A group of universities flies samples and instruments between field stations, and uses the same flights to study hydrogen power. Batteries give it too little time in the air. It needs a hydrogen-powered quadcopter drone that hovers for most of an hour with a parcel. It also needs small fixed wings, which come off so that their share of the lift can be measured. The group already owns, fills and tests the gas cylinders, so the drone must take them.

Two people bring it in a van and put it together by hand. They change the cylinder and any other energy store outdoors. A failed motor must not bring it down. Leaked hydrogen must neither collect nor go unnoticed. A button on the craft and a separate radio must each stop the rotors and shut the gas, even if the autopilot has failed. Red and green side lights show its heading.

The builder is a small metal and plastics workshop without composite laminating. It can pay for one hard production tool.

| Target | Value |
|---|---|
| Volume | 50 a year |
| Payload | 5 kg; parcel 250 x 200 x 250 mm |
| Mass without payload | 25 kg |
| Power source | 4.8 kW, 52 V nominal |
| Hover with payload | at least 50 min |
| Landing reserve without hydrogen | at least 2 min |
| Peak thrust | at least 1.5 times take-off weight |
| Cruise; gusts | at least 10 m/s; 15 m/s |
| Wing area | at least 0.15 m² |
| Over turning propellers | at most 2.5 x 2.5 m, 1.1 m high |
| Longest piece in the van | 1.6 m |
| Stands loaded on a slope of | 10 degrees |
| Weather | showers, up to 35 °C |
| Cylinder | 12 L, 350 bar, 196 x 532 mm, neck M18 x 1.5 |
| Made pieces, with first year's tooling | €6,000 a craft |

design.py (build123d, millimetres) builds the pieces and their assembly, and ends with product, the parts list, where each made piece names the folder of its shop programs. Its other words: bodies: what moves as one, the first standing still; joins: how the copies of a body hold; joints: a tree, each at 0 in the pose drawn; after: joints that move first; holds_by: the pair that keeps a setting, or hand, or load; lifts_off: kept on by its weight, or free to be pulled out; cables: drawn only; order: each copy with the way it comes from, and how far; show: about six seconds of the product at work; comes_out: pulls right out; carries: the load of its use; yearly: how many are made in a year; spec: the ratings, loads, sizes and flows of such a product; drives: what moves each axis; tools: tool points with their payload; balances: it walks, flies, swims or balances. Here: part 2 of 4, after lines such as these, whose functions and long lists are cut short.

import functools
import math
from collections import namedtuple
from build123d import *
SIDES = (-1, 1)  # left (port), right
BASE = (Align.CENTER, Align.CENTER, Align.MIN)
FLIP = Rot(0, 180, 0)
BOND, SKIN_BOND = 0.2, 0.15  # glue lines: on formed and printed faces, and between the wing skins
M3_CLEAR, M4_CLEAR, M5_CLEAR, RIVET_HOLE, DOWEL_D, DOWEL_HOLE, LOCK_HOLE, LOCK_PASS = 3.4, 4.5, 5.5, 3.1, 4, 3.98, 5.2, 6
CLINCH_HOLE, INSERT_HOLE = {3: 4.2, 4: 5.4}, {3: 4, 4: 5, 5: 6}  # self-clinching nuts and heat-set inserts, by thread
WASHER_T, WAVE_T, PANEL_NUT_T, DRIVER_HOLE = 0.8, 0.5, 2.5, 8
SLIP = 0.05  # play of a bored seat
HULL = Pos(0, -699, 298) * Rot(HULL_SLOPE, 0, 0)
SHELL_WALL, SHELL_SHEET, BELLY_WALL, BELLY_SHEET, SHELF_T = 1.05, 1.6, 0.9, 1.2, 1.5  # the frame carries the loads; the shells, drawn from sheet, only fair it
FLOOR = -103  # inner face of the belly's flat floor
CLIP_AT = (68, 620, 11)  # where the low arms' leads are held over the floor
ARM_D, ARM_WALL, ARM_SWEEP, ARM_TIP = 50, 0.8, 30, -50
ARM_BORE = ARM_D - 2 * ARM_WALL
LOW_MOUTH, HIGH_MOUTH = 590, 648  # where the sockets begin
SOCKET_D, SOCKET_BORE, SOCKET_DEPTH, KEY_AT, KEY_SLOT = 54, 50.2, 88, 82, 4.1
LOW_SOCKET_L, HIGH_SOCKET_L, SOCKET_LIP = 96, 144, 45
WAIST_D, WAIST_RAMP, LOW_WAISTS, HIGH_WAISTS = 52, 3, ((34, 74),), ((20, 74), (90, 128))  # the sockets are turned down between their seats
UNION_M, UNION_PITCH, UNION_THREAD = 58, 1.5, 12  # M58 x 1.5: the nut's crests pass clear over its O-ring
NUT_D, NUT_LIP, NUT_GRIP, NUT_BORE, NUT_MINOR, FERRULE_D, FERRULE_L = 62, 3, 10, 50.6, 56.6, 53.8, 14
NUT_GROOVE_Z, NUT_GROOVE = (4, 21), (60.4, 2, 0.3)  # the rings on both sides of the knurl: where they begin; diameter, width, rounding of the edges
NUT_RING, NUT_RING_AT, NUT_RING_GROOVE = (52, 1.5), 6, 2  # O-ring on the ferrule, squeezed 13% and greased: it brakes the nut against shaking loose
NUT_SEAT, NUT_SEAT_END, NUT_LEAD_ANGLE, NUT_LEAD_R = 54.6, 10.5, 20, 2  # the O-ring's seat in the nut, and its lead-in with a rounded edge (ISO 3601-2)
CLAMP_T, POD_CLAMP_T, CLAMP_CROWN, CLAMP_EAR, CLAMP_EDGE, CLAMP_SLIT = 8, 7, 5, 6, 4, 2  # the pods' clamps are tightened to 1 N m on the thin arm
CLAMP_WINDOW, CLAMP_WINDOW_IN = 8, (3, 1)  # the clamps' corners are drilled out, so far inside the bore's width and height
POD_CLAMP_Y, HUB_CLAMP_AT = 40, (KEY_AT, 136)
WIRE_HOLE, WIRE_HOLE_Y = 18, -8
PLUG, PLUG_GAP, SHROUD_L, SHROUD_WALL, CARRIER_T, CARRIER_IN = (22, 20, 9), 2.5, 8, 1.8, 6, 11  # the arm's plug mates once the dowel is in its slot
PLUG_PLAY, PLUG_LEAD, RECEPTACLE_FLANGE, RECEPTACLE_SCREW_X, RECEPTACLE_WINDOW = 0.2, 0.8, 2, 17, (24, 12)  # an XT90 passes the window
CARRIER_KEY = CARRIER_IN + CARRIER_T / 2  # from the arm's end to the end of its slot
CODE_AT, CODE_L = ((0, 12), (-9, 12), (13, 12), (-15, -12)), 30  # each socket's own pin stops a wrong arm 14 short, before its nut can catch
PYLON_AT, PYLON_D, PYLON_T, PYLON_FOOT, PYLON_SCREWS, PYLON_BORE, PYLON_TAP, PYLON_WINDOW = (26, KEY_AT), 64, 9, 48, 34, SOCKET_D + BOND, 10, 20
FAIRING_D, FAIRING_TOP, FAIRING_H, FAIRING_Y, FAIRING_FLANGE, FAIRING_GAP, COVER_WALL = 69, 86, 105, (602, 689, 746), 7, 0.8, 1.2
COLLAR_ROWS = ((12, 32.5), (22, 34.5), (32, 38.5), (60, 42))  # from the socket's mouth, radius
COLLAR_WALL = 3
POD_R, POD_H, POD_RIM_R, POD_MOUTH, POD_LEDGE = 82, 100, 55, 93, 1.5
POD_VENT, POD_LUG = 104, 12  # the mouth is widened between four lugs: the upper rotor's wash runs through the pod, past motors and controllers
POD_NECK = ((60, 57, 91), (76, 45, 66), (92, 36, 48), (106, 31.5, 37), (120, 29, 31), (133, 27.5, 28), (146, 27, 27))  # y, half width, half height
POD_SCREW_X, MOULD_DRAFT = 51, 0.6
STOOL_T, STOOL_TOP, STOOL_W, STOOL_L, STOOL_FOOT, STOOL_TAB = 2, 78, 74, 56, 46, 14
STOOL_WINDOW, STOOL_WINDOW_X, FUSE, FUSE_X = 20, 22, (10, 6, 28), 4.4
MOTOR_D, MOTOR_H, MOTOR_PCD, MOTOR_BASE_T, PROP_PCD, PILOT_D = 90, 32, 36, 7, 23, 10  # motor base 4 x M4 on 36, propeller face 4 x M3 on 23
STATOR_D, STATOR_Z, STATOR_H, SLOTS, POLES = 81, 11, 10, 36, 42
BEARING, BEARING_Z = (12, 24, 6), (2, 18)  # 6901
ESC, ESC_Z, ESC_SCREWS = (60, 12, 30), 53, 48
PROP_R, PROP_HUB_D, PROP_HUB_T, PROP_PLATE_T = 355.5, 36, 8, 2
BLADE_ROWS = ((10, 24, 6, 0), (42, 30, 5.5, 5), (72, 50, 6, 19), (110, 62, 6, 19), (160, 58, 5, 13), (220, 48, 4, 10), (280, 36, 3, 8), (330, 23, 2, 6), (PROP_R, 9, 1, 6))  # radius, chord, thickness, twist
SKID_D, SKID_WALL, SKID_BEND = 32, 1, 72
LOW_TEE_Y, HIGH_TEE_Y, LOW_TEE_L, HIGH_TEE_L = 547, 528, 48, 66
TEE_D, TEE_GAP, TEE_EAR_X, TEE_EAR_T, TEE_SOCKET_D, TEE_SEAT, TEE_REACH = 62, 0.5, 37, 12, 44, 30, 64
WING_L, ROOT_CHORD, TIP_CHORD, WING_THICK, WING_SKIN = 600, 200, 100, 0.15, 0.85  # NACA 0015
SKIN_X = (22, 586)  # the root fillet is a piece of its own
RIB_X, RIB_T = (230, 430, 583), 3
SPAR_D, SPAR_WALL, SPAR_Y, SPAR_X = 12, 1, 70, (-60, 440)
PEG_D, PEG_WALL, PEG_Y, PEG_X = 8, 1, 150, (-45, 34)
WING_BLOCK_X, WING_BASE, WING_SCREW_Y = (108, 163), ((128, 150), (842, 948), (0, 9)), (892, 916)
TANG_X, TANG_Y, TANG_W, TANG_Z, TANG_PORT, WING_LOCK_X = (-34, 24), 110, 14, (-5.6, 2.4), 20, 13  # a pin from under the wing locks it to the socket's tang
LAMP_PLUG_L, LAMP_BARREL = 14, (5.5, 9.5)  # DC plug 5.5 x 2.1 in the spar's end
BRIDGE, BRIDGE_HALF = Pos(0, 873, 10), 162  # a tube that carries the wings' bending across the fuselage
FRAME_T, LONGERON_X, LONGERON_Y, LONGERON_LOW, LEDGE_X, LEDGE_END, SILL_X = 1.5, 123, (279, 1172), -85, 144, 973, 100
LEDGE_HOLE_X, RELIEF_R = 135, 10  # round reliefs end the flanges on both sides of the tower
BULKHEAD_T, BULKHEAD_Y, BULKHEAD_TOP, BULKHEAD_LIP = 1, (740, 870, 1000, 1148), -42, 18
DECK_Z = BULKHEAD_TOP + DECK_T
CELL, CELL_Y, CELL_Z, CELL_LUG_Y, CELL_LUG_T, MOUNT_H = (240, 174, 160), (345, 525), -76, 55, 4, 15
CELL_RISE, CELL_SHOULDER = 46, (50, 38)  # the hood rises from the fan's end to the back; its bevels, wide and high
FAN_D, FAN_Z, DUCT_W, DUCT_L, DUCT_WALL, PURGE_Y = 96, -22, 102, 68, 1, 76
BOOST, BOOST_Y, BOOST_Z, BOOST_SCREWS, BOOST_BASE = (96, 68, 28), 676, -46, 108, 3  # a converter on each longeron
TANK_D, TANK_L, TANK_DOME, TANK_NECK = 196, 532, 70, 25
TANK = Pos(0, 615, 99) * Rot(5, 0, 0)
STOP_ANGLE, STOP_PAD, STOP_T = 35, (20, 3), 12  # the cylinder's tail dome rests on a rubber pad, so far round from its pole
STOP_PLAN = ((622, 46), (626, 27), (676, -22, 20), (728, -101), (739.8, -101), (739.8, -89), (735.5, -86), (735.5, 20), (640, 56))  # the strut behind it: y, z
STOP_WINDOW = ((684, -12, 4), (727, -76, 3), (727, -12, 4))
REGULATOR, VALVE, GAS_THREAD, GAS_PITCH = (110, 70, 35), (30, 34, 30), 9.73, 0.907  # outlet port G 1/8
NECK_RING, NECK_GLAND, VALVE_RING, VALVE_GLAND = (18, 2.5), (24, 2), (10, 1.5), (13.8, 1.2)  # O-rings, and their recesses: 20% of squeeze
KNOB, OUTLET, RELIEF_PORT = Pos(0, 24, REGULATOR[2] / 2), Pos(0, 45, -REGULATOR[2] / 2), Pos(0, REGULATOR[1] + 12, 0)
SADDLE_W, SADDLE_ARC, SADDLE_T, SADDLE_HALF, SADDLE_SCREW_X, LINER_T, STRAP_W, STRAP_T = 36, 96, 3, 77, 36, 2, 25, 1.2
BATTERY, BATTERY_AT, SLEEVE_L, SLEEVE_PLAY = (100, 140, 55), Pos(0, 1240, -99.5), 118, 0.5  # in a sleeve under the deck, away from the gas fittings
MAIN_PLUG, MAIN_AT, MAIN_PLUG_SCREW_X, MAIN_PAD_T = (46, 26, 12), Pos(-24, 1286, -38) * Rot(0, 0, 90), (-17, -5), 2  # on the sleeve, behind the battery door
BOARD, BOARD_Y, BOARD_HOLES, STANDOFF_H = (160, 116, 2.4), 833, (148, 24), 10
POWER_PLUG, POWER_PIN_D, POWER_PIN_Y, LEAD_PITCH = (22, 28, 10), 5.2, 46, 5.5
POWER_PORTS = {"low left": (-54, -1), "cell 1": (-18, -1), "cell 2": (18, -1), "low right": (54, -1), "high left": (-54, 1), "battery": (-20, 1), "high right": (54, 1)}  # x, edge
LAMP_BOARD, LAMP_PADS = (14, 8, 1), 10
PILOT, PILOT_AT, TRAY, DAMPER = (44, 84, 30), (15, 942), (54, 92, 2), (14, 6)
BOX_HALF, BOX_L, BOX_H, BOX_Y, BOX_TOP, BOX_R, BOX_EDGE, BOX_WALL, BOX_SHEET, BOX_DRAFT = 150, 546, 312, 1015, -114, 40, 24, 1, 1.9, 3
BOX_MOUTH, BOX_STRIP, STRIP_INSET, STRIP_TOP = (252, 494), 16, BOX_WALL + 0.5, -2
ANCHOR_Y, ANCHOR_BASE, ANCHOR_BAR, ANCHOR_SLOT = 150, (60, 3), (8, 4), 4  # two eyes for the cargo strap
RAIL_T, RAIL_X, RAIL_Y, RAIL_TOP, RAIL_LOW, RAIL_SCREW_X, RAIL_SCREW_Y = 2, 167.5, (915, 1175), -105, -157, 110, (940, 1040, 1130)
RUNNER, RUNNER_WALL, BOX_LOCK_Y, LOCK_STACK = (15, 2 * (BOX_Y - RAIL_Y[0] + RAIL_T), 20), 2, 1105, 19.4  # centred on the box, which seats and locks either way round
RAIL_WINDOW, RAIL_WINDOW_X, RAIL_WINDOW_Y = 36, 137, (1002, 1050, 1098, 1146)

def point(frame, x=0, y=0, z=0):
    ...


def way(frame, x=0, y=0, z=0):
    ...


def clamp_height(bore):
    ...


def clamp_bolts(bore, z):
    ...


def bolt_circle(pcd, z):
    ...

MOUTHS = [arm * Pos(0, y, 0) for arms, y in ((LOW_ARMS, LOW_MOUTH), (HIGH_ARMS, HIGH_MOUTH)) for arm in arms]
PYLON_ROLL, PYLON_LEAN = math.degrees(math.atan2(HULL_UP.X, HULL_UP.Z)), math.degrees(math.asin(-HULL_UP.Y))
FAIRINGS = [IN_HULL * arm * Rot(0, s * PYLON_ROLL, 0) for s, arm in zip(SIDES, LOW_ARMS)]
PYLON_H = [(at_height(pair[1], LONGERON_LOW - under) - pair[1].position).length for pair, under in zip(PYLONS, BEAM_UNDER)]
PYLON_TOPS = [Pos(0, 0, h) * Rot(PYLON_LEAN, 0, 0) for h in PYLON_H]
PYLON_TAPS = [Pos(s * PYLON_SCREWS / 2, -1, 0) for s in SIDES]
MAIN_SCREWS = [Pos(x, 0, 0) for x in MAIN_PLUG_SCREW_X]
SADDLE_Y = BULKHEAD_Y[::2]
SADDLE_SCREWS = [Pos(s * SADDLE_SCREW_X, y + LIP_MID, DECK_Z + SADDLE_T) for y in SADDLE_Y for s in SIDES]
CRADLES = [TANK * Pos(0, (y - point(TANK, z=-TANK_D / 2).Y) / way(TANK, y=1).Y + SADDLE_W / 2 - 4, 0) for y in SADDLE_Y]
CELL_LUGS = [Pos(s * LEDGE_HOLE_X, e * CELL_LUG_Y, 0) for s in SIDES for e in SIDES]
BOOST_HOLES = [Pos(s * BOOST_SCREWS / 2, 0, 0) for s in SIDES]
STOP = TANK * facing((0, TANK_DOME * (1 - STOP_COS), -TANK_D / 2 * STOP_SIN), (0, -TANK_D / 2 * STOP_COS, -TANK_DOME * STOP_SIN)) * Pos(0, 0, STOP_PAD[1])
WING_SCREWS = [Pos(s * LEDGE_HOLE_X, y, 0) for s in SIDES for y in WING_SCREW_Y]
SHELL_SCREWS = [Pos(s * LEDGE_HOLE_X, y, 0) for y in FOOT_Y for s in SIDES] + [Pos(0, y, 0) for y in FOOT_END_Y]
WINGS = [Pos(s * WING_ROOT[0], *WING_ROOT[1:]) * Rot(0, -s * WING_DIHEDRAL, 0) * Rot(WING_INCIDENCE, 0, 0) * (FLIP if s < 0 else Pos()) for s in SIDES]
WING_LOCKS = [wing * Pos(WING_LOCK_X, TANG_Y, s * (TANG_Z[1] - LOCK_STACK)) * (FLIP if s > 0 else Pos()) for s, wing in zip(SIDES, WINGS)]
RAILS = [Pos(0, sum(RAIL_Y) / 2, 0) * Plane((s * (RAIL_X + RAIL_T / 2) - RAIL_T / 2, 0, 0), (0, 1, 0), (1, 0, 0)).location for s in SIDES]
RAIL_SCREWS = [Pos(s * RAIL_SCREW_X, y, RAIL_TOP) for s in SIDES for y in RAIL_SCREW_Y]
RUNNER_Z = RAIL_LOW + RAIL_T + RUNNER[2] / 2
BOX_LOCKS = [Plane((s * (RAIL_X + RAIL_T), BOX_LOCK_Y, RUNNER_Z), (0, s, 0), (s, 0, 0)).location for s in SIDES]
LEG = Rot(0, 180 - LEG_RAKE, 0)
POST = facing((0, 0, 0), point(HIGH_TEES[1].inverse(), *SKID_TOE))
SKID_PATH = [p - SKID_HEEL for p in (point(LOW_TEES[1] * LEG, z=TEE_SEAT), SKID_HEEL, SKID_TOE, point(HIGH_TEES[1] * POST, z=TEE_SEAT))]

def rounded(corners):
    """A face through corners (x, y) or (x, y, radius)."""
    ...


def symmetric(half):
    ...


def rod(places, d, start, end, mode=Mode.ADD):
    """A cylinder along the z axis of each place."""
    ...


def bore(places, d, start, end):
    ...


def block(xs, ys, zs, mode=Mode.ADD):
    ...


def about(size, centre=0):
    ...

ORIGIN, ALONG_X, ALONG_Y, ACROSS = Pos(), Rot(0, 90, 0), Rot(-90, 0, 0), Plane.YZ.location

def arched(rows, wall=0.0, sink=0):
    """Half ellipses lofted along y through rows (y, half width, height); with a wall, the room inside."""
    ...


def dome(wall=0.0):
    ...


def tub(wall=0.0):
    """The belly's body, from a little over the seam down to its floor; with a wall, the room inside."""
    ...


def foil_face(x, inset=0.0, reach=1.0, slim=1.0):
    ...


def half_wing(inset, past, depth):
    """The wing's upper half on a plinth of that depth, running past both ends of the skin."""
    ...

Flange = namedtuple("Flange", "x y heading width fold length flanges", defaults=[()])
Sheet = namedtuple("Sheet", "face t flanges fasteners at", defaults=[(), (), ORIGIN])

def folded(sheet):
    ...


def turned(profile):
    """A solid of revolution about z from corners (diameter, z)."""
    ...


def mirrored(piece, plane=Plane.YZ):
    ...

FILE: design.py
def clamp_windows(d):
    return [(s * (d / 2 - CLAMP_WINDOW_IN[0]), e * (d / 2 - CLAMP_WINDOW_IN[1])) for s in SIDES for e in SIDES]


def clamp_profile(d):
    return symmetric([(d / 2 + CLAMP_EAR + CLAMP_EDGE, s * clamp_height(d), 1) for s in SIDES])


def slit_clamp(d, t):
    """A collar between two plates; the bolt across its slit draws it shut."""
    with BuildPart() as clamp:
        extrude(Plane.XZ * clamp_profile(d), t / 2, both=True)
        bore(ALONG_Y, d + SLIP, -t, t)
        for x, z in clamp_windows(d):
            bore(Pos(x, 0, z) * ALONG_Y, CLAMP_WINDOW, -t, t)
        block((0, d), about(t), about(CLAMP_SLIT), Mode.SUBTRACT)
        bore(clamp_bolts(d, 0), M4_CLEAR, -d, d)
        bore(FLIP, DOWEL_HOLE, 0, d)
    return clamp.part


def make_pod_clamp():
    return slit_clamp(ARM_D, POD_CLAMP_T)


def make_hub_clamp():
    return slit_clamp(SOCKET_D, CLAMP_T)


PYLON_KEYS = [Rot(0, 180 + s * PYLON_ROLL, 0) for s in SIDES]  # one dowel hole for each side of the craft


def pylon_profile(k):
    with BuildSketch() as profile:
        Circle(PYLON_D / 2)
        add(symmetric([(PYLON_D / 2, 0), (PYLON_D / 2, 12, 30), (PYLON_FOOT / 2, 36, 30), (PYLON_FOOT / 2, PYLON_H[k] + 2)]))
    return profile.face()


def pylon(k):
    """A ring round a low socket, on a foot that is screwed under the cross beam."""
    with BuildPart() as part:
        extrude(Plane.XZ * pylon_profile(k), PYLON_T / 2, both=True)
        split(bisect_by=Plane(PYLON_TOPS[k]), keep=Keep.BOTTOM)
        bore(ALONG_Y, PYLON_BORE, -PYLON_T, PYLON_T)
        bore(Pos(0, 0, (PYLON_H[k] + PYLON_BORE / 2) / 2) * ALONG_Y, PYLON_WINDOW, -PYLON_T, PYLON_T)
        taps = [PYLON_TOPS[k] * tap for tap in PYLON_TAPS]
        bore(taps, 4, -PYLON_TAP, 1)
        bore(taps, 3.3, -PYLON_TAP - 2, 1)
        if k:
            bore(PYLON_KEYS, DOWEL_HOLE, 0, PYLON_D)
    return part.part


def make_outer_pylon():
    return pylon(0)


def make_inner_pylon():
    return pylon(1)


def fairing_body(wall):
    r, (start, chin, brow) = FAIRING_D / 2 - wall, FAIRING_Y
    with BuildPart() as body:
        with BuildSketch(Plane.XZ.offset(-start - wall)):
            Circle(r)
            add(symmetric([(r, 0), (r, 12, 100), (FAIRING_TOP / 2 - wall, 55, 100), (FAIRING_TOP / 2 - wall, FAIRING_H + wall)]))
        extrude(amount=start - brow - 10)
        slope = Plane((0, chin, -FAIRING_D / 2), z_dir=(0, FAIRING_H + FAIRING_D / 2, chin - brow)).offset(-wall)
        split(bisect_by=slope, keep=Keep.BOTTOM)
        ends = [*body.faces().filter_by(slope), body.faces().sort_by(Axis.Y)[0]]
        fillet([e for f in ends for e in f.edges() if e.center().Z < FAIRING_H - 1], max(5 - wall, 1))
    return body.part


@functools.cache
def make_pylon_fairing_right():
    into = FAIRINGS[1].inverse() * Pos(0, 0, FAIRING_GAP - 0.15)  # it lies against the floor, clear of the flank
    with BuildPart() as room:
        add(fairing_body(COVER_WALL))
        add(into * tub(-FAIRING_GAP - COVER_WALL), mode=Mode.SUBTRACT)
    with BuildPart() as fairing:
        add(fairing_body(0))
        add(fairing_body(FAIRING_FLANGE), mode=Mode.SUBTRACT)
        add(room.part, mode=Mode.SUBTRACT)
        add(into * tub(-FAIRING_GAP), mode=Mode.SUBTRACT)
        collar = LOW_MOUTH + PYLON_AT[0] - PYLON_T / 2  # bonded to the socket and the outer pylon, with which the fairing comes off
        rod(ALONG_Y, SOCKET_D + 5, FAIRING_Y[0] + 0.5, collar)
        bore(ALONG_Y, SOCKET_D + 2 * BOND, FAIRING_Y[0] - 1, collar)
        bore(Pos(0, LOW_MOUTH + KEY_AT, 0) * PYLON_KEYS[0], DRIVER_HOLE, 0, FAIRING_D)  # drain, and the dowel's way in
    return fairing.part


def make_pylon_fairing_left():
    return mirrored(make_pylon_fairing_right())


@functools.cache
def make_root_collar_right():
    """Open underneath, so that it lifts off the socket with the upper shell"""
    down = way(MOUTHS[3].inverse() * HULL, z=-1)
    with BuildPart() as collar:
        with BuildSketch():
            for wall, mode in ((0, Mode.ADD), (COLLAR_WALL, Mode.SUBTRACT)):
                with BuildLine():
                    flare = Spline(*[(r - wall, y + wall) for y, r in COLLAR_ROWS])
                    Polyline(flare @ 1, (0, (flare @ 1).Y), (0, (flare @ 0).Y), flare @ 0)
                make_face(mode=mode)
        revolve(axis=Axis.Y)
        with BuildSketch(Plane((0, 0, 0), x_dir=(down.X, 0, down.Z), z_dir=(0, 1, 0))):
            with Locations((SOCKET_D / 2, 0)):
                SlotCenterToCenter(SOCKET_D, SOCKET_D + 0.6)
            for x, leg in ((4, Align.MAX), (10, Align.MIN)):  # both legs end blunt, before they thin out
                with Locations((x, 0)):
                    Rectangle(SOCKET_D, SOCKET_D, align=(Align.MIN, leg))
        extrude(amount=COLLAR_ROWS[-1][0], mode=Mode.SUBTRACT)
        add(MOUTHS[3].inverse() * HULL * dome(-BOND / 2), mode=Mode.SUBTRACT)
    return collar.part


def make_root_collar_left():
    return mirrored(make_root_collar_right())


# ---------------------------------------------------------------- arms and pods

def arm_tube(mouth):
    with BuildPart() as arm:
        rod(ALONG_Y, ARM_D, ARM_TIP, mouth + SOCKET_DEPTH)
        bore(ALONG_Y, ARM_BORE, ARM_TIP, mouth + SOCKET_DEPTH)
        bore(Pos(0, WIRE_HOLE_Y, 0), WIRE_HOLE, -ARM_D, ARM_D)
        bore(Pos(0, -POD_CLAMP_Y, 0), KEY_SLOT, -ARM_D, 0)
        with BuildSketch():  # the plug carrier's lug sits at the end of this slot, and the socket's dowel runs into it
            SlotCenterPoint((0, mouth + SOCKET_DEPTH), (0, mouth + SOCKET_DEPTH - CARRIER_KEY), KEY_SLOT)
        extrude(amount=-ARM_D, mode=Mode.SUBTRACT)
    return arm.part


def make_low_arm():
    return arm_tube(LOW_MOUTH)


def make_high_arm():
    return arm_tube(HIGH_MOUTH)


def waist(start, end):
    return [(SOCKET_D, start), (WAIST_D, start + WAIST_RAMP), (WAIST_D, end - WAIST_RAMP), (SOCKET_D, end)]


def socket(length, waists):
    """Along z from its mouth, with the union nut's thread outside, and inside the arm's depth shoulder and a lip behind the receptacle's carrier."""
    relief = [(SOCKET_BORE, length), (SOCKET_BORE, LOW_SOCKET_L)] if length > LOW_SOCKET_L else []
    seat, flank = SOCKET_DEPTH + CARRIER_T, [corner for span in waists for corner in waist(*span)]
    with BuildPart() as part:
        add(turned([(SOCKET_BORE + 1, 0), (UNION_M - 2, 0), (UNION_M, 1), (UNION_M, UNION_THREAD - 1), (SOCKET_D, UNION_THREAD), *flank, (SOCKET_D, length - 0.5), (SOCKET_D - 1, length),
                    *relief, (SOCKET_LIP, LOW_SOCKET_L), (SOCKET_LIP, seat), (ARM_BORE, seat), (ARM_BORE, SOCKET_DEPTH), (SOCKET_BORE, SOCKET_DEPTH), (SOCKET_BORE, 0.5)]))
        bore(Pos(0, 0, KEY_AT) * ALONG_Y, KEY_SLOT, 0, SOCKET_D)
    return part.part


def make_low_socket():
    return socket(LOW_SOCKET_L, LOW_WAISTS)


def make_high_socket():
    return socket(HIGH_SOCKET_L, HIGH_WAISTS)


def make_ferrule():
    near, far = about(NUT_RING_GROOVE, NUT_RING_AT)
    groove = [(FERRULE_D, near), (NUT_RING[0], near), (NUT_RING[0], far), (FERRULE_D, far)]
    return turned([(SOCKET_BORE, 0), (FERRULE_D, 0), *groove, (FERRULE_D, FERRULE_L - 0.4), (FERRULE_D - 0.8, FERRULE_L), (SOCKET_BORE + 0.8, FERRULE_L), (SOCKET_BORE, FERRULE_L - 0.4)])


NUT_L = NUT_LIP + FERRULE_L + NUT_GRIP
NUT_LEAD_END = NUT_SEAT_END + (NUT_MINOR - NUT_SEAT) / 2 / math.tan(math.radians(NUT_LEAD_ANGLE))


def make_union_nut():
    """Knurled, tightened by hand: it draws the arm's ferrule against the socket."""
    root, wide, edge = NUT_GROOVE
    rings = [corner for z in NUT_GROOVE_Z for corner in ((NUT_D, z, edge), (root, z), (root, z + wide), (NUT_D, z + wide, edge))]
    return turned([(NUT_BORE, 0), (NUT_D - 2, 0), (NUT_D, 1), *rings, (NUT_D, NUT_L - 1), (NUT_D - 2, NUT_L), (UNION_M, NUT_L), (UNION_M, NUT_L - UNION_THREAD),
                   (NUT_MINOR, NUT_L - UNION_THREAD), (NUT_MINOR, NUT_LEAD_END), (NUT_SEAT, NUT_SEAT_END, NUT_LEAD_R), (NUT_SEAT, NUT_LIP), (NUT_BORE, NUT_LIP)])


CODE_PINS = [Pos(x, 0, z) * ALONG_Y for x, z in CODE_AT]
RECEPTACLE_SCREWS = [Pos(s * RECEPTACLE_SCREW_X, 0, 0) * Rot(90, 0, 0) for s in SIDES]


def plug_carrier(k):
    """Its lug clocks it in the arm and sets its depth; its hole passes the pin of its own socket only."""
    with BuildPart() as carrier:
        rod(ALONG_Y, ARM_BORE - BOND, -CARRIER_T, 0)
        bore(CODE_PINS[k], DOWEL_D + 1, -CARRIER_T, 0)
        chamfer(carrier.edges().filter_by(GeomType.CIRCLE), 0.6)
        block(about(PLUG[0] + BOND), (-CARRIER_T, 0), about(PLUG[2] + BOND), Mode.SUBTRACT)
        rod(Pos(0, -CARRIER_T / 2, 0) * FLIP, KEY_SLOT - BOND, ARM_D / 4, ARM_D / 2 - BOND)
    return carrier.part


def make_plug_carrier_a():
    return plug_carrier(0)


def make_plug_carrier_b():
    return plug_carrier(1)


def make_plug_carrier_c():
    return plug_carrier(2)


def make_plug_carrier_d():
    return plug_carrier(3)


def make_receptacle_carrier():
    """Seats on the socket's lip; the key dowel goes through its tab and clocks it."""
    with BuildPart() as carrier:
        rod(ALONG_Y, ARM_BORE - 1, 0.8 - CARRIER_IN, 1)
        block(about(10), (-CARRIER_IN, 1), (-ARM_D, -19), Mode.INTERSECT)
        add(ALONG_Y * turned([(0, 0), (ARM_BORE - BOND, 0), (ARM_BORE - BOND, CARRIER_T - 0.4), (ARM_BORE - 1, CARRIER_T), (0, CARRIER_T)]))
        bore(Pos(0, KEY_AT - SOCKET_DEPTH, 0), DOWEL_D + BOND, -ARM_D, 0)
        block(about(RECEPTACLE_WINDOW[0]), (0, CARRIER_T), about(RECEPTACLE_WINDOW[1]), Mode.SUBTRACT)
        bore(RECEPTACLE_SCREWS, INSERT_HOLE[3], -CARRIER_T, 0)
        bore(CODE_PINS, DOWEL_D + BOND, 0, CARRIER_T - 1)
    return carrier.part


STOOL = Pos(0, 0, STOOL_TOP - STOOL_T)
POD_BOLTS = [Pos(0, s * POD_CLAMP_Y, 0) * bolt for s in SIDES for bolt in clamp_bolts(ARM_D, clamp_height(ARM_D) + STOOL_T)]
ESC_BOLTS = [Pos(s * ESC_SCREWS / 2, STOOL_L / 2, ESC_Z) * ALONG_Y for s in SIDES]
POD_SCREWS = [Pos(s * POD_SCREW_X, 0, 0) for s in SIDES]


def motor_stool_sheet():
    """A hat section: the motor on top, its controller on one leg and the fuse on the other, the feet on the arm's clamps."""
    bend = 2 * STOOL_T
    with BuildSketch() as top:
        Rectangle(STOOL_W, STOOL_L - 2 * bend)
        SlotCenterToCenter(2 * POD_SCREW_X, STOOL_TAB)
        Circle(11, mode=Mode.SUBTRACT)
    leg = STOOL_TOP - clamp_height(ARM_D) - 2 * bend
    foot = Flange(0, leg, 0, STOOL_W, 1, STOOL_FOOT - STOOL_L / 2 - STOOL_T)
    legs = [Flange(0, e * (STOOL_L / 2 - bend), 90 - 90 * e, STOOL_W, -1, leg, [foot]) for e in SIDES]
    windows = [Pos(x, e * STOOL_L / 2, ESC_Z) * ALONG_Y for x, e in ((-STOOL_WINDOW_X, -1), (STOOL_WINDOW_X, -1), (0, 1))]
    holes = [(POD_BOLTS + bolt_circle(MOTOR_PCD, STOOL_TOP), M4_CLEAR), (ESC_BOLTS, M3_CLEAR), ([STOOL * p for p in POD_SCREWS], CLINCH_HOLE[3]), (windows, STOOL_WINDOW)]
    return Sheet(top.face(), STOOL_T, legs, holes, STOOL)


def make_motor_stool():
    return folded(motor_stool_sheet())


POD_TALL = POD_H / math.sqrt(1 - (POD_RIM_R / POD_R) ** 2)
POD_ROWS = tuple((-POD_R * math.cos(a), POD_R * math.sin(a), POD_TALL * math.sin(a)) for a in map(math.radians, (4, 20, 40, 60, 80, 100, 120))) + POD_NECK
POD_RIBS = [Rot(0, 0, angle) * Pos(POD_R - COVER_WALL, 0, 0) for angle in (-65, -25, 15)]
POD_END = POD_NECK[-1][0] - 1


def pod_body():
    with BuildPart() as body:
        add(arched(POD_ROWS))
        block(about(200), (-100, POD_END), (-1, POD_H), Mode.INTERSECT)
    return body.part


def pod_room():
    with BuildPart() as room:
        add(arched(POD_ROWS, COVER_WALL))
        split(bisect_by=Plane.XY.offset(POD_H - POD_LEDGE), keep=Keep.BOTTOM)
        with BuildSketch(Plane.XY.offset(POD_H - POD_LEDGE)):
            Circle(POD_VENT / 2)
            for turn in (0, 90):
                Rectangle(POD_VENT + 2, POD_LUG, rotation=turn, mode=Mode.SUBTRACT)
            Circle(POD_MOUTH / 2)
        extrude(amount=POD_LEDGE)
        with BuildSketch(Plane.XY.offset(STOOL_TOP)), Locations(*POD_SCREWS):  # bosses
            Circle(3.4)
        extrude(amount=POD_H - STOOL_TOP, taper=-MOULD_DRAFT, mode=Mode.SUBTRACT)
        with BuildSketch(), Locations(*POD_RIBS):
            Rectangle(5, 0.9)
        extrude(amount=POD_H / 2, taper=-MOULD_DRAFT, mode=Mode.SUBTRACT)
        with BuildSketch(Plane.XY.offset(POD_H)), Locations(*POD_SCREWS):
            Circle(M3_CLEAR / 2)
        extrude(amount=STOOL_TOP - POD_H, taper=-MOULD_DRAFT)
    return room.part


def pod_tongues():
    """The ribs run on past the rim, and locate the other half."""
    with BuildPart() as tongues:
        with BuildSketch(), Locations(*[rib * Pos(-1.4, 0, 0) for rib in POD_RIBS]):
            Rectangle(2.2, 0.9)
        extrude(amount=2.5, dir=(0, 0, -1))
    return tongues.part


def make_pod_shell():
    """Half a pod; the other half is the same piece turned over, with a seam at the arm's height"""
    with BuildPart() as shell:
        add(pod_body())
        add(pod_room(), mode=Mode.SUBTRACT)
        add(pod_tongues())
    return shell.part


def propeller_plate_sheet():
    with BuildSketch() as plate:
        Circle(PROP_HUB_D / 2 - 1)
        Circle(PILOT_D / 2, mode=Mode.SUBTRACT)
    return Sheet(plate.face(), PROP_PLATE_T, fasteners=[(bolt_circle(PROP_PCD, 0), M3_CLEAR)])


def make_propeller_plate():
    return folded(propeller_plate_sheet())

# ---------------------------------------------------------------- skids

@functools.cache
def make_skid_right():
    with BuildPart() as skid:
        with BuildLine() as path:
            start = SKID_PATH[0]
            for before, corner, after in zip(SKID_PATH, SKID_PATH[1:], SKID_PATH[2:]):
                a, b = (corner - before).normalized(), (after - corner).normalized()
                back = SKID_BEND * math.tan(math.acos(a.dot(b)) / 2)
                Line(start, corner - a * back)
                start = corner + b * back
                TangentArc(corner - a * back, start, tangent=a)
            Line(start, SKID_PATH[-1])
        with BuildSketch(Plane(SKID_PATH[0], z_dir=SKID_PATH[1] - SKID_PATH[0])):
            Circle(SKID_D / 2)
            Circle(SKID_D / 2 - SKID_WALL, mode=Mode.SUBTRACT)
        sweep(path=path.wire())
    return skid.part


def make_skid_left():
    return mirrored(make_skid_right())


def half_collar(length):
    """As the screws draw the halves onto the arm, the ears' tips meet before the nylon is overstrained."""
    with BuildPart() as collar:
        rod(ALONG_Y, TEE_D, -length / 2, length / 2)
        fillet(collar.edges().filter_by(GeomType.CIRCLE), 2.5)
        with BuildSketch():
            add(symmetric([(26, -17), (TEE_EAR_X + 6.5, -5, 6), (TEE_EAR_X + 6.5, 5, 6), (26, 17)]))
        extrude(amount=TEE_GAP + TEE_EAR_T)
        bore(ALONG_Y, ARM_D + 0.1, -length, length)
        split(bisect_by=Plane.XY.offset(TEE_GAP))
    return collar.part


def tee(length, leg):
    with BuildPart() as part:
        add(FLIP * half_collar(length))
        rod(leg, TEE_SOCKET_D, 19, TEE_REACH)
        bore(ALONG_Y, ARM_D + 0.1, -length, length)
        bore(leg, SKID_D + 2 * BOND, TEE_SEAT - BOND, TEE_REACH)
        bore([Pos(s * TEE_EAR_X, 0, 0) for s in SIDES], INSERT_HOLE[5], -TEE_GAP - 11, 0)
    return part.part


def tee_cap(length):
    with BuildPart() as cap:
        add(half_collar(length))
        bore([Pos(s * TEE_EAR_X, 0, 0) for s in SIDES], M5_CLEAR, 0, TEE_D)
    return cap.part


def make_leg_tee():
    return tee(LOW_TEE_L, LEG)


def make_post_tee_right():
    return tee(HIGH_TEE_L, POST)


def make_post_tee_left():
    return mirrored(make_post_tee_right())


def make_leg_cap():
    return tee_cap(LOW_TEE_L)


def make_post_cap():
    return tee_cap(HIGH_TEE_L)


# ---------------------------------------------------------------- wings

RIB_INSET, RIB_REACH = WING_SKIN + BOND / 2, 0.82


@functools.cache
def make_wing_skin_a():
    """On top of the right wing and under the left one."""
    with BuildPart() as skin:
        add(half_wing(0, -BOND / 2, 2))
        split(bisect_by=Plane.XY.offset(SKIN_BOND / 2))
        add(half_wing(WING_SKIN, 5, 3), mode=Mode.SUBTRACT)
    return skin.part


def make_wing_skin_b():
    return mirrored(make_wing_skin_a(), Plane.XY)


@functools.cache
def make_wing_root_right():
    """The fillet against the fuselage, and the rib that the skins close on."""
    joint, flare = SKIN_X[0], ((-20, 6), (-5, 3.5), (8, 0.8), (SKIN_X[0], 0))
    with BuildPart() as root:
        loft([foil_face(x, -out) for x, out in flare])
        loft([foil_face(x, RIB_INSET, RIB_REACH) for x in (joint, joint + 10)])
        loft([foil_face(x, 3, RIB_REACH - 0.05) for x in (-22, joint + 8)], mode=Mode.SUBTRACT)
        for y, d in ((SPAR_Y, SPAR_D), (PEG_Y, PEG_D)):
            block((3, joint + 9), about(d + 5, y), about(d + 5))
            bore(Pos(0, y, 0) * ALONG_X, d + BOND, -30, 50)
        lock = WINGS[1].inverse() * WING_LOCKS[1]
        block((3, joint + 5), about(TANG_W + 6, TANG_Y), about(24))
        rod(lock, 12, -6, 0)
        block((0, TANG_X[1] + 1), about(TANG_W + 0.8, TANG_Y), (TANG_Z[0] - 0.4, TANG_Z[1] + 0.4), Mode.SUBTRACT)
        bore(lock, LOCK_PASS, -LOCK_STACK, 0)
        bore(lock, LOCK_HOLE + 2, -LOCK_STACK - 8, -LOCK_STACK)  # the pin's ball springs out here
        add(WINGS[1].inverse() * dome(-2 * BOND), mode=Mode.SUBTRACT)
    return root.part


def make_wing_root_left():
    return mirrored(make_wing_root_right(), Plane.XY)


def rib_sheet(x):
    with BuildSketch() as rib:
        add(Plane.YZ.offset(x + RIB_T).to_local_coords(foil_face(x + RIB_T, RIB_INSET, RIB_REACH)))
        with Locations((SPAR_Y, 0)):
            if x < SPAR_X[1]:
                Circle((SPAR_D + BOND) / 2, mode=Mode.SUBTRACT)
            else:
                with GridLocations(LAMP_PADS, 0, 2, 1):
                    Circle(2, mode=Mode.SUBTRACT)
    return Sheet(rib.face(), RIB_T)


def make_inner_rib():
    return folded(rib_sheet(RIB_X[0]))


def make_outer_rib():
    return folded(rib_sheet(RIB_X[1]))


def make_tip_rib():
    return folded(rib_sheet(RIB_X[2]))


def make_tip_lens():
    with BuildPart() as lens:
        loft([foil_face(x, inset, reach, slim) for x, inset, reach, slim in ((SKIN_X[1], 0, 0.98, 1), (WING_L - 6, 0.5, 0.96, 0.92), (WING_L, 1.5, 0.82, 0.5))])
        block((SKIN_X[1], SKIN_X[1] + 6), about(LAMP_BOARD[0] + 4, SPAR_Y), about(LAMP_BOARD[1] + 1), Mode.SUBTRACT)
    return lens.part


def make_wing_spar():
    with BuildPart() as spar:
        rod(ALONG_X, SPAR_D, *SPAR_X)
        bore(ALONG_X, SPAR_D - 2 * SPAR_WALL, *SPAR_X)
    return spar.part


def make_wing_peg():
    with BuildPart() as peg:
        rod(ALONG_X, PEG_D, *PEG_X)
        bore(ALONG_X, PEG_D - 2 * PEG_WALL, *PEG_X)
    return peg.part


def make_spar_bridge():
    with BuildPart() as bridge:
        rod(ALONG_X, SPAR_D, -BRIDGE_HALF, BRIDGE_HALF)
        bore(ALONG_X, SPAR_D - 2 * SPAR_WALL, -BRIDGE_HALF, BRIDGE_HALF)
    return bridge.part


@functools.cache
def make_wing_socket_right():
    wing, (_, ys, zs) = WINGS[1], WING_BASE
    heel = point(wing, TANG_X[0], TANG_Y, sum(TANG_Z) / 2)
    with BuildPart() as tang:
        block((heel.X, 200), about(TANG_W - 1, heel.Y), (0, heel.Z))
        add(dome(), mode=Mode.INTERSECT)
        bore(Pos(heel.X + 17, heel.Y, 11) * ALONG_Y, 15, -TANG_W, TANG_W)
        near, far = about(TANG_W, TANG_Y)
        plan = rounded([(TANG_X[0] - 1, near), (TANG_X[1], near, 4), (TANG_X[1], far, 4), (TANG_X[0] - 1, far)])
        extrude(wing * Pos(0, 0, TANG_Z[0]) * plan, TANG_Z[1] - TANG_Z[0])
    with BuildPart() as part:
        block(*WING_BASE)
        for y, d, xs in ((PEG_Y, PEG_D, WING_BASE[0]), (SPAR_Y, SPAR_D, WING_BLOCK_X)):
            with Locations(wing * Pos(-40, y, d / 2 + 4)):
                Box(80, d + 8, 60, align=(Align.CENTER, Align.CENTER, Align.MAX))
            block(xs, (ys[0] - 10, ys[1] + 10), (0, 60), Mode.INTERSECT)
        block(WING_BLOCK_X, about(SPAR_D + 8, BRIDGE.position.Y), about(SPAR_D + 8, BRIDGE.position.Z))
        bore(BRIDGE * ALONG_X, SPAR_D + BOND, *WING_BLOCK_X)
        for y, d in ((SPAR_Y, SPAR_D), (PEG_Y, PEG_D)):
            bore(wing * Pos(0, y, 0) * ALONG_X, d + 0.3, -80, 10)
        add(tang.part)
        bore(WING_LOCKS[1], LOCK_HOLE, -40, 0)
        bore(WING_SCREWS[2:], M4_CLEAR, *zs)
    return part.part


def make_wing_socket_left():
    return mirrored(make_wing_socket_right())


# ---------------------------------------------------------------- power plant mounts and boards

def cradle_arc(inner, thick, width):
    """A band under the cylinder, in a cradle's frame."""
    with BuildPart() as band:
        section = rounded([(inner, -width / 2), (inner + thick, -width / 2), (inner + thick, width / 2), (inner, width / 2)])
        revolve(Rot(0, 90 - SADDLE_ARC / 2, 0) * section, Axis.Y, SADDLE_ARC)
    return band.part


def saddle(k):
    """Its strap passes under the overhanging seat, and the harness through its window."""
    into = Pos(0, -SADDLE_Y[k], -DECK_Z)
    cradle, seat = into * CRADLES[k], TANK_D / 2 + LINER_T
    low = cradle.position.Z - seat
    with BuildPart() as part:
        with BuildSketch(Plane.XZ):
            add(symmetric([(SADDLE_HALF, 0), (SADDLE_HALF, low + 10), (SADDLE_HALF - 4, low + 30)]))
            add(symmetric([(SADDLE_HALF - 11, SADDLE_T + 3, 6), (SADDLE_HALF - 11, low - 13, 6)]), mode=Mode.SUBTRACT)
        extrude(amount=5)
        bore(cradle * ALONG_Y, 2 * seat + SADDLE_T, -SADDLE_W, SADDLE_W)
        add(cradle * cradle_arc(seat, SADDLE_T, SADDLE_W + 4))
        block(about(2 * SADDLE_HALF), (-1, BULKHEAD_LIP), (0, SADDLE_T))
        bore([into * screw for screw in SADDLE_SCREWS[2 * k:2 * k + 2]], M4_CLEAR, -SADDLE_T, 0)
    return part.part


def make_tail_saddle():
    """With a strut, braced against the bulkhead, that stops the cylinder's dome."""
    with BuildPart() as strut:
        extrude(Plane.YZ * rounded(STOP_PLAN), STOP_T / 2, both=True)
        extrude(Plane.YZ * rounded(STOP_WINDOW), STOP_T, both=True, mode=Mode.SUBTRACT)
        with BuildSketch(Plane(TANK * ACROSS)):
            with Locations((TANK_DOME, 0)):
                Ellipse(TANK_DOME + 4, TANK_D / 2 + 4)
                Rectangle(TANK_DOME, TANK_D + 8, align=(Align.MIN, Align.CENTER))
        extrude(amount=STOP_T, both=True, mode=Mode.SUBTRACT)
        rod(STOP, STOP_PAD[0] + 2, 0, 6)
    with BuildPart() as part:
        add(saddle(0))
        add(Pos(0, -SADDLE_Y[0], -DECK_Z) * strut.part)
    return part.part


def make_nose_saddle():
    return saddle(1)


def make_saddle_liner():
    return cradle_arc(TANK_D / 2, LINER_T, SADDLE_W)


def make_lead_clip():
    """Three leads push in through its throat, side by side."""
    with BuildPart() as clip:
        block(about(24), about(14), (BOND / 2 - CLIP_AT[2], 5))
        with BuildSketch(Plane.XZ):
            SlotCenterToCenter(2 * LEAD_PITCH, 4.6)
            with Locations((12, 0)):
                Rectangle(12, 3.4)
        extrude(amount=7, both=True, mode=Mode.SUBTRACT)
    return clip.part


SLEEVE_W, SLEEVE_BACK = BATTERY[0] + 2 * (SLEEVE_PLAY + COVER_WALL), -BATTERY[1] / 2 - COVER_WALL


def make_battery_sleeve():
    """Bonded between floor and deck; it roofs the battery over and carries the main plug."""
    into, mouth = BATTERY_AT.inverse(), SLEEVE_BACK + SLEEVE_L
    low, top = FLOOR + BOND / 2 + into.position.Z, BULKHEAD_TOP - BOND / 2 + into.position.Z
    plug = into * MAIN_AT
    with BuildPart() as part:
        block(about(SLEEVE_W), (SLEEVE_BACK, mouth), (-COVER_WALL, top))
        with Locations((0, mouth - SLEEVE_L / 2, low)), GridLocations(SLEEVE_W / 2 - 6, 0, 3, 1):  # water drains between these runners
            Box(8, SLEEVE_L, -low, align=BASE)
        block(about(MAIN_PLUG[1], plug.position.X), (plug.position.Y - MAIN_PLUG[0] / 2, mouth), (top, plug.position.Z))
        block(about(SLEEVE_W - 2 * COVER_WALL), (SLEEVE_BACK + COVER_WALL, mouth), (0, top - COVER_WALL), Mode.SUBTRACT)
        screws = [plug * screw for screw in MAIN_SCREWS]
        bore(screws, M3_CLEAR, -MAIN_PAD_T, 0)
        bore(screws, DRIVER_HOLE, -80, -MAIN_PAD_T)
    return part.part


def make_duct():
    """Turns a fuel cell's warm air down through the floor."""
    top, w = FAN_Z + FAN_D / 2 + 3, DUCT_WALL
    with BuildPart() as duct:
        extrude(Plane.YZ * rounded([(0, FLOOR + BOND), (DUCT_L, FLOOR + BOND), (DUCT_L - 12, FAN_Z - 6, 30), (8, top, 8), (0, top)]), DUCT_W / 2, both=True)
        extrude(Plane.YZ * rounded([(w, FLOOR), (DUCT_L - w, FLOOR), (DUCT_L - 12 - w, FAN_Z - 6.6, 28), (7.3, top - w, 6), (0, top - w), (0, CELL_Z + 5), (w, CELL_Z + 5)]),
                DUCT_W / 2 - w, both=True, mode=Mode.SUBTRACT)
    return duct.part


def avionics_tray_sheet():
    return Sheet(symmetric([(TRAY[0] / 2, -TRAY[1] / 2, 6), (TRAY[0] / 2, TRAY[1] / 2, 6)]), TRAY[2])


def make_avionics_tray():
    return folded(avionics_tray_sheet())


def make_power_board():
    with BuildPart() as board:
        with BuildSketch():
            Rectangle(*BOARD[:2])
            with GridLocations(*BOARD_HOLES, 2, 2):
                Circle(1.6, mode=Mode.SUBTRACT)
            with Locations(*[(x + s * LEAD_PITCH, edge * POWER_PIN_Y) for x, edge in POWER_PORTS.values() for s in SIDES]):
                Circle(POWER_PIN_D / 2, mode=Mode.SUBTRACT)
        extrude(amount=BOARD[2])
    return board.part


def make_lamp_board():
    with BuildPart() as board:
        Box(*LAMP_BOARD, align=BASE)
    return board.part


# ---------------------------------------------------------------- cargo box

def box_body(wall, under=0):
    """One side of the box: x along it, y up to its mouth at 0, z outward from the middle."""
    grow = under * math.tan(math.radians(BOX_DRAFT)) - wall
    with BuildPart() as body:
        plan = symmetric([(BOX_L / 2 + grow, -BOX_H - grow, BOX_R + grow), (BOX_L / 2 + grow, BOX_R + 15 + grow, BOX_R + grow)])
        extrude(Pos(0, 0, -under) * plan, BOX_HALF - wall + under, taper=BOX_DRAFT)
        fillet(body.faces().sort_by(Axis.Z)[-1].edges(), BOX_EDGE - wall)
    return body.part


BOX_PIN_HOLES = [Pos(s * (BOX_LOCK_Y - BOX_Y), RUNNER_Z - BOX_TOP, BOX_HALF) for s in SIDES]


def make_box_half():
    with BuildPart() as half:
        add(box_body(0))
        add(box_body(BOX_WALL, 5), mode=Mode.SUBTRACT)
        block(about(2 * BOX_L), (-2 * BOX_H, -BOND / 2), (BOND / 2, 2 * BOX_HALF), Mode.INTERSECT)
        bore(BOX_PIN_HOLES, LOCK_PASS, -5, 1)
    return half.part


def make_box_strip():
    """Laps the seam between the halves from inside"""
    with BuildPart() as strip:
        with BuildSketch():
            for inset, mode in ((STRIP_INSET, Mode.ADD), (STRIP_INSET + SHELF_T, Mode.SUBTRACT)):
                add(symmetric([(BOX_L / 2 - inset, inset - BOX_H, BOX_R - inset), (BOX_L / 2 - inset, STRIP_TOP)]), mode=mode)
        extrude(amount=BOX_STRIP / 2, both=True)
    return strip.part


def box_rim_sheet():
    end = BOX_L / 2 - BOX_HALF * math.tan(math.radians(BOX_DRAFT))
    with BuildSketch() as rim:
        add(rounded([(0, -BOX_L / 2), (BOX_HALF, -end, BOX_EDGE), (BOX_HALF, end, BOX_EDGE), (0, BOX_L / 2), (-BOX_HALF, end, BOX_EDGE), (-BOX_HALF, -end, BOX_EDGE)]))
        RectangleRounded(*BOX_MOUTH, BOX_EDGE, mode=Mode.SUBTRACT)
    return Sheet(rim.face(), SHELF_T)


def make_box_rim():
    return folded(box_rim_sheet())


RUNNER_HOLES = [Pos(0, s * (BOX_LOCK_Y - BOX_Y), 0) * ALONG_X for s in SIDES]


def make_box_runner():
    with BuildPart() as runner:
        Box(*RUNNER)
        fillet(runner.edges().filter_by(Axis.Y), RUNNER_WALL / 2)
        Box(RUNNER[0] - 2 * RUNNER_WALL, RUNNER[1], RUNNER[2] - 2 * RUNNER_WALL, mode=Mode.SUBTRACT)
        bore(RUNNER_HOLES, LOCK_HOLE, -RUNNER[0], RUNNER[0])
    return runner.part


ANCHOR_Z = ANCHOR_BASE[1] + ANCHOR_SLOT, ANCHOR_BASE[1] + ANCHOR_SLOT + ANCHOR_BAR[1]  # under and over the bar


def make_cargo_eye():
    with BuildPart() as eye:
        block(about(STRAP_W + 12), about(ANCHOR_BAR[0]), (0, ANCHOR_Z[1]))
        fillet(eye.edges().filter_by(Axis.Y).group_by(Axis.Z)[-1], 4)
        block(about(STRAP_W + 2), about(ANCHOR_BAR[0]), (ANCHOR_BASE[1], ANCHOR_Z[0]), Mode.SUBTRACT)
        Box(BOX_STRIP, *ANCHOR_BASE, align=BASE)
    return eye.part


def rail_sheet(side):
    length, low, top = RAIL_Y[1] - RAIL_Y[0], RAIL_LOW + 2 * RAIL_T, RAIL_TOP - 2 * RAIL_T
    flanges = [Flange(0, low, 180, length, -side, RAIL_X - RAIL_T - BOX_HALF - 1), Flange(0, top, 0, length, -side, RAIL_X - RAIL_T - SILL_X),
               Flange(-length / 2, RUNNER_Z + 8, 90, 26, -side, 11)]  # the box slides down to this stop, where the pins' holes line up
    holes = [(RAIL_SCREWS, M4_CLEAR), (BOX_LOCKS, LOCK_PASS), ([Pos(0, 0, RAIL_TOP) * p for p in SHELL_SCREWS], DRIVER_HOLE),
             ([Pos(side * RAIL_WINDOW_X, y, RAIL_TOP) for y in RAIL_WINDOW_Y], RAIL_WINDOW)]
    return Sheet(symmetric([(length / 2, low), (length / 2, top)]), RAIL_T, flanges, holes, RAILS[side > 0])


def make_rail_left():
    return folded(rail_sheet(-1))


def make_rail_right():
    return folded(rail_sheet(1))


# ---------------------------------------------------------------- bought units

MOTOR_TUBE_D, MOTOR_TUBE_H = 28, BEARING_Z[1] + BEARING[2]


def make_motor_base():
    with BuildPart() as base:
        add(turned([(0, 0), (50, 0), (76, 3), (76, MOTOR_BASE_T), (MOTOR_TUBE_D, MOTOR_BASE_T), (MOTOR_TUBE_D, MOTOR_TUBE_H), (0, MOTOR_TUBE_H)]))
        bore(ORIGIN, BEARING[1] - 3, 0, MOTOR_TUBE_H)
        bore(ORIGIN, BEARING[1], 0, BEARING_Z[0] + BEARING[2])
        bore(ORIGIN, BEARING[1], BEARING_Z[1], MOTOR_TUBE_H)
        bore(bolt_circle(MOTOR_PCD, 0), 4, 0, MOTOR_BASE_T)
    return base.part


def make_motor_stator():
    with BuildPart() as stator:
        with BuildSketch(Plane.XY.offset(STATOR_Z)):
            Circle(STATOR_D / 2 - 10)
            with PolarLocations(STATOR_D / 2 - 5.5, SLOTS):
                Rectangle(11, 4.4)
            with PolarLocations(22, 6):
                Circle(6, mode=Mode.SUBTRACT)
            Circle(MOTOR_TUBE_D / 2, mode=Mode.SUBTRACT)
        extrude(amount=STATOR_H)
    return stator.part


def make_motor_bearing():
    return turned([(BEARING[0], 0), (BEARING[1], 0), (BEARING[1], BEARING[2]), (BEARING[0], BEARING[2])])


def make_motor_bell():
    """Bell, magnets, shaft and the shaft's retainer."""
    shaft, inside, roof = BEARING[0] - 0.04, MOTOR_D - 3, MOTOR_H - 4
    with BuildPart() as bell:
        add(turned([(0, 0.5), (15, 0.5), (15, BEARING_Z[0] - 0.05), (shaft, BEARING_Z[0] - 0.05), (shaft, MOTOR_TUBE_H + 0.05), (15, MOTOR_TUBE_H + 0.05), (15, MOTOR_TUBE_H + 0.6),
                    (31, MOTOR_TUBE_H + 0.6), (34, roof), (inside, roof), (inside, STATOR_Z - 2), (MOTOR_D, STATOR_Z - 2), (MOTOR_D, MOTOR_H - 1.5), (PROP_HUB_D, MOTOR_H),
                    (PILOT_D - 0.05, MOTOR_H), (PILOT_D - 0.05, MOTOR_H + 4), (0, MOTOR_H + 4)]))
        with Locations((0, 0, STATOR_Z)), PolarLocations(inside / 2 - 1, POLES):
            Box(2.6, 5, STATOR_H, align=BASE)
        with Locations((0, 0, roof - 1)), PolarLocations(31, 8):
            Cylinder(7.5, 6, align=BASE, mode=Mode.SUBTRACT)
        bore(bolt_circle(PROP_PCD, MOTOR_H), 3, -7, 0)
    return bell.part


def propeller(spin):
    outline = ((-0.55, 0.06), (-0.25, 0.4), (0.1, 0.58), (0.36, 0.38), (0.45, 0), (0.36, -0.3), (0.1, -0.42), (-0.25, -0.28), (-0.55, -0.06))  # shares of chord and thickness
    sections = []
    for r, width, thick, twist in BLADE_ROWS:
        spots = [point(Rot(spin * twist, 0, 0), r, spin * u * width, v * thick) for u, v in outline]
        sections.append(Face(Wire([Edge.make_spline(spots, parameters=list(range(len(spots)))), Edge.make_line(spots[-1], spots[0])])))
    with BuildPart() as blade:
        loft(sections)
    with BuildPart() as prop:
        Cylinder(PROP_HUB_D / 2, PROP_HUB_T)
        with PolarLocations(0, 2):
            add(blade.part)
        Hole(PILOT_D / 2)
        bore(bolt_circle(PROP_PCD, 0), 3.2, -PROP_HUB_T, PROP_HUB_T)
    return prop.part


def make_propeller_ccw():
    return propeller(1)


def make_propeller_cw():
    return propeller(-1)


def case(size, radius):
    with BuildPart() as part:
        Box(*size, align=BASE)
        fillet(part.edges().filter_by(Axis.Z), radius)
    return part.part


def make_motor_controller():
    """Its heat-sink face lies on y = 0."""
    with BuildPart() as esc:
        block(about(ESC[0]), (-ESC[1], 0), about(ESC[2]))
        fillet(esc.edges().filter_by(Axis.Y), 3)
        bore([Pos(s * ESC_SCREWS / 2, 0, 0) * ALONG_Y for s in SIDES], 3, -8, 0)
    return esc.part


def shroud(ys):
    block(about(PLUG[0] + 2 * SHROUD_WALL), ys, about(PLUG[2] + 2 * SHROUD_WALL))


def make_arm_plug():
    """The arm's end lies on y = 0."""
    with BuildPart() as plug:
        block(about(PLUG[0]), (-PLUG_GAP - PLUG[1], -PLUG_GAP), about(PLUG[2]))
        chamfer(plug.faces().sort_by(Axis.Y)[-1].edges(), PLUG_LEAD)
        shroud((-CARRIER_IN, 2 - CARRIER_IN))
    return plug.part


def make_arm_receptacle():
    """It floats 0.5 each way on the two bushes that its screws clamp; the bushes aren't drawn apart"""
    with BuildPart() as receptacle:
        block(about(PLUG[0]), (0, CARRIER_T), about(PLUG[2]))
        shroud((-SHROUD_L, 0))
        block(about(2 * RECEPTACLE_SCREW_X + 7), (-RECEPTACLE_FLANGE, 0), about(PLUG[2]))
        block(about(PLUG[0] + PLUG_PLAY), (-SHROUD_L, 0.5 - PLUG_GAP), about(PLUG[2] + PLUG_PLAY), Mode.SUBTRACT)
        chamfer(receptacle.faces().sort_by(Axis.Y)[0].inner_wires()[0].edges(), PLUG_LEAD)
        bore(RECEPTACLE_SCREWS, M3_CLEAR, 0, RECEPTACLE_FLANGE)
    return receptacle.part


def make_controller_fuse():
    with BuildPart() as fuse:
        block(about(FUSE[0]), (0, FUSE[1]), about(FUSE[2]))
        fillet(fuse.edges().filter_by(Axis.Y), 2)
    return fuse.part


def make_lamp_plug():
    """The spar's end lies on z = 0."""
    barrel, body = LAMP_BARREL[0], SPAR_D - 2 * SPAR_WALL - BOND
    return turned([(0, -LAMP_BARREL[1]), (barrel, -LAMP_BARREL[1], 0.8), (barrel, 0), (body, 0), (body, LAMP_PLUG_L), (0, LAMP_PLUG_L)])


def make_lamp_jack():
    mouth, depth = LAMP_BARREL[0] + 0.3, LAMP_BARREL[1] + 0.5
    return turned([(0, -LAMP_PLUG_L), (SPAR_D, -LAMP_PLUG_L), (SPAR_D, -0.5), (mouth + 2, -0.5), (mouth, -1.5), (mouth, -depth), (0, -depth)])


def make_arm_grommet():
    """As it sits in the arm's curved wall."""
    hole = Pos(0, WIRE_HOLE_Y, 0)
    with BuildPart() as wall:
        add(ALONG_Y * sleeve(ARM_BORE, ARM_D, -ARM_D, ARM_D))
        bore(hole, WIRE_HOLE, 0, ARM_D)
    with BuildPart() as grommet:
        add(hole * sleeve(WIRE_HOLE - 4, WIRE_HOLE + 5, 0, ARM_D))
        add(ALONG_Y * sleeve(ARM_BORE - 3, ARM_D + 3, -ARM_D, ARM_D), mode=Mode.INTERSECT)
        add(wall.part, mode=Mode.SUBTRACT)
    return grommet.part


def make_main_plug():
    """Mated: the socket, which is screwed down, and toward +x the battery's plug."""
    with BuildPart() as pair:
        add(case(MAIN_PLUG, 3))
        bore(MAIN_SCREWS, 3, 0, 5)
    return pair.part


def make_power_connector():
    with BuildPart() as pair:
        Box(*POWER_PLUG, align=BASE)
        chamfer(pair.edges().filter_by(Axis.Y).group_by(Axis.X)[-1], 2.5)
    return pair.part


CELL_TOP, CELL_PORT_L, CELL_PORTS = CELL_Z + CELL[2], 24, {1: (126, 46), -1: (126, 35), 0: (133, 30)}  # plus, minus and data leave the terminal box at x, z
CELL_BOX, CELL_INLET = (136, (26, 52)), (124, 62)  # the terminal box's outer x and its heights; the gas inlet on the other flank at x, z
CELL_ROOF = Pos(0, 0, CELL_TOP + CELL_RISE / 2) * Rot(-math.degrees(math.atan(CELL_RISE / CELL[1])), 0, 0)


def make_fuel_cell():
    """In the fuselage's heights; air enters by the grilles in roof and flanks and leaves by the fan at +y."""
    half, face = CELL[0] / 2, CELL[1] / 2
    with BuildPart() as cell:
        loft([Plane.XZ.offset(-y) * symmetric([(half, CELL_Z, 14), (half, top - CELL_SHOULDER[1], 12), (half - CELL_SHOULDER[0], top, 12)])
              for y, top in ((face, CELL_TOP), (-face, CELL_TOP + CELL_RISE))], ruled=True)
        with Locations(*[lug * Pos(0, 0, MOUNT_H) for lug in CELL_LUGS]):
            Cylinder(8, CELL_LUG_T, align=BASE)
        with Locations((0, 0, MOUNT_H)), GridLocations(0, 2 * CELL_LUG_Y, 1, 2):
            Box(2 * LEDGE_HOLE_X, 16, CELL_LUG_T, align=BASE)
        bore(CELL_LUGS, M4_CLEAR, MOUNT_H, MOUNT_H + CELL_LUG_T)
        with Locations(CELL_ROOF), GridLocations(66, 16, 2, 9):
            Box(56, 9, 8, mode=Mode.SUBTRACT)
        with Locations((0, -48, 46)), GridLocations(CELL[0], 16, 2, 4):
            Box(8, 9, 40, mode=Mode.SUBTRACT)
        fan = Pos(0, face, FAN_Z) * ALONG_Y
        bore(fan, FAN_D, -18, 0)
        rod(fan, 36, -18, -2)
        with Locations(*[fan * Rot(0, 0, 360 * k / 7) * Pos(31, 0, -10) * Rot(30, 0, 0) for k in range(7)]):
            Box(30, 18, 1.5)
        with Locations(fan * Pos(0, 0, -0.5)), GridLocations(11, 0, 8, 1):  # finger guard
            Box(1, FAN_D, 1)
        block((half - 1, CELL_BOX[0]), about(CELL_PORT_L), CELL_BOX[1])
        rod(Pos(-CELL_INLET[0], 0, CELL_INLET[1]) * ALONG_Y, 10, *about(CELL_PORT_L))
        rod(Pos(0, PURGE_Y, 0), 9, CELL_Z - 6, CELL_Z)
    return cell.part


def make_boost_converter():
    with BuildPart() as converter:
        add(case(BOOST, 3))
        with Locations((0, -8, BOOST[2])), GridLocations(0, 6, 1, 8):  # fins
            Box(BOOST[0], 4, 20, mode=Mode.SUBTRACT)
        add(case((BOOST_SCREWS + 12, 24, BOOST_BASE), 5))
        bore(BOOST_HOLES, M4_CLEAR, 0, BOOST_BASE)
    return converter.part


def make_cylinder():
    r, shoulder = TANK_D / 2, TANK_L - TANK_NECK - TANK_DOME
    with BuildPart() as tank:
        with BuildSketch():
            with Locations((0, TANK_DOME), (0, shoulder)):
                Ellipse(r, TANK_DOME)
            add(symmetric([(r, TANK_DOME), (r, shoulder)]))
            add(symmetric([(17, shoulder), (17, TANK_L)]))
            split(bisect_by=Plane.YZ)
        revolve(axis=Axis.Y)
        bore(ALONG_Y, 18, TANK_L - 22, TANK_L)  # neck thread M18 x 1.5
        bore(ALONG_Y, NECK_GLAND[0], TANK_L - NECK_GLAND[1], TANK_L)
    return tank.part


def make_regulator():
    with BuildPart() as body:
        rod(ALONG_Y, 18, -18, 0)
        block(about(44), (0, REGULATOR[1]), about(REGULATOR[2]))
        rod(Pos(0, 24, 0) * ALONG_X, 24, -42, 42)  # pressure transducer and fill valve
        rod(ALONG_Y, 14, REGULATOR[1], RELIEF_PORT.position.Y)  # relief device, with a coupling for its vent hose
        rod(Pos(0, 24, 0) * ALONG_X, 8, *about(REGULATOR[0]))  # 8 mm fill nipple
        rod(KNOB, 8, 0, 12)  # hand valve's spindle
        bore(OUTLET, GAS_THREAD, 0, 9)
        bore(OUTLET, VALVE_GLAND[0], 0, VALVE_GLAND[1])
    return body.part


def make_regulator_knob():
    return turned([(0, 12), (8, 12), (8, 0), (14, 0), (14, 8), (40, 8, 2), (40, 22, 4), (0, 22)])


def make_gas_valve():
    with BuildPart() as valve:
        add(case(VALVE, 5))
        rod(ORIGIN, GAS_THREAD, VALVE[2], VALVE[2] + 7)
    return valve.part


def make_tank_strap():
    r, seat, spread = TANK_D / 2, TANK_D / 2 + LINER_T + SADDLE_T, math.radians(SADDLE_ARC / 2)
    leave = spread + math.acos(r / seat)
    with BuildPart() as strap:
        with BuildSketch(Plane.XZ):
            for t, mode in ((STRAP_T, Mode.ADD), (0, Mode.SUBTRACT)):
                with BuildLine():
                    under = CenterArc((0, 0), seat + t, -90 - SADDLE_ARC / 2, SADDLE_ARC)
                    over = CenterArc((0, 0), r + t, math.degrees(leave) - 90, 360 - 2 * math.degrees(leave))
                    Line(under @ 1, over @ 0)
                    Line(over @ 1, under @ 0)
                make_face(mode=mode)
        extrude(amount=STRAP_W / 2, both=True)
        with Locations(Rot(0, 38, 0) * Pos(0, 0, r + 0.5)):  # over-centre buckle, within the canopy's opening
            Box(40, STRAP_W + 4, 6, align=BASE)
    return strap.part


def make_battery():
    return case(BATTERY, 6)
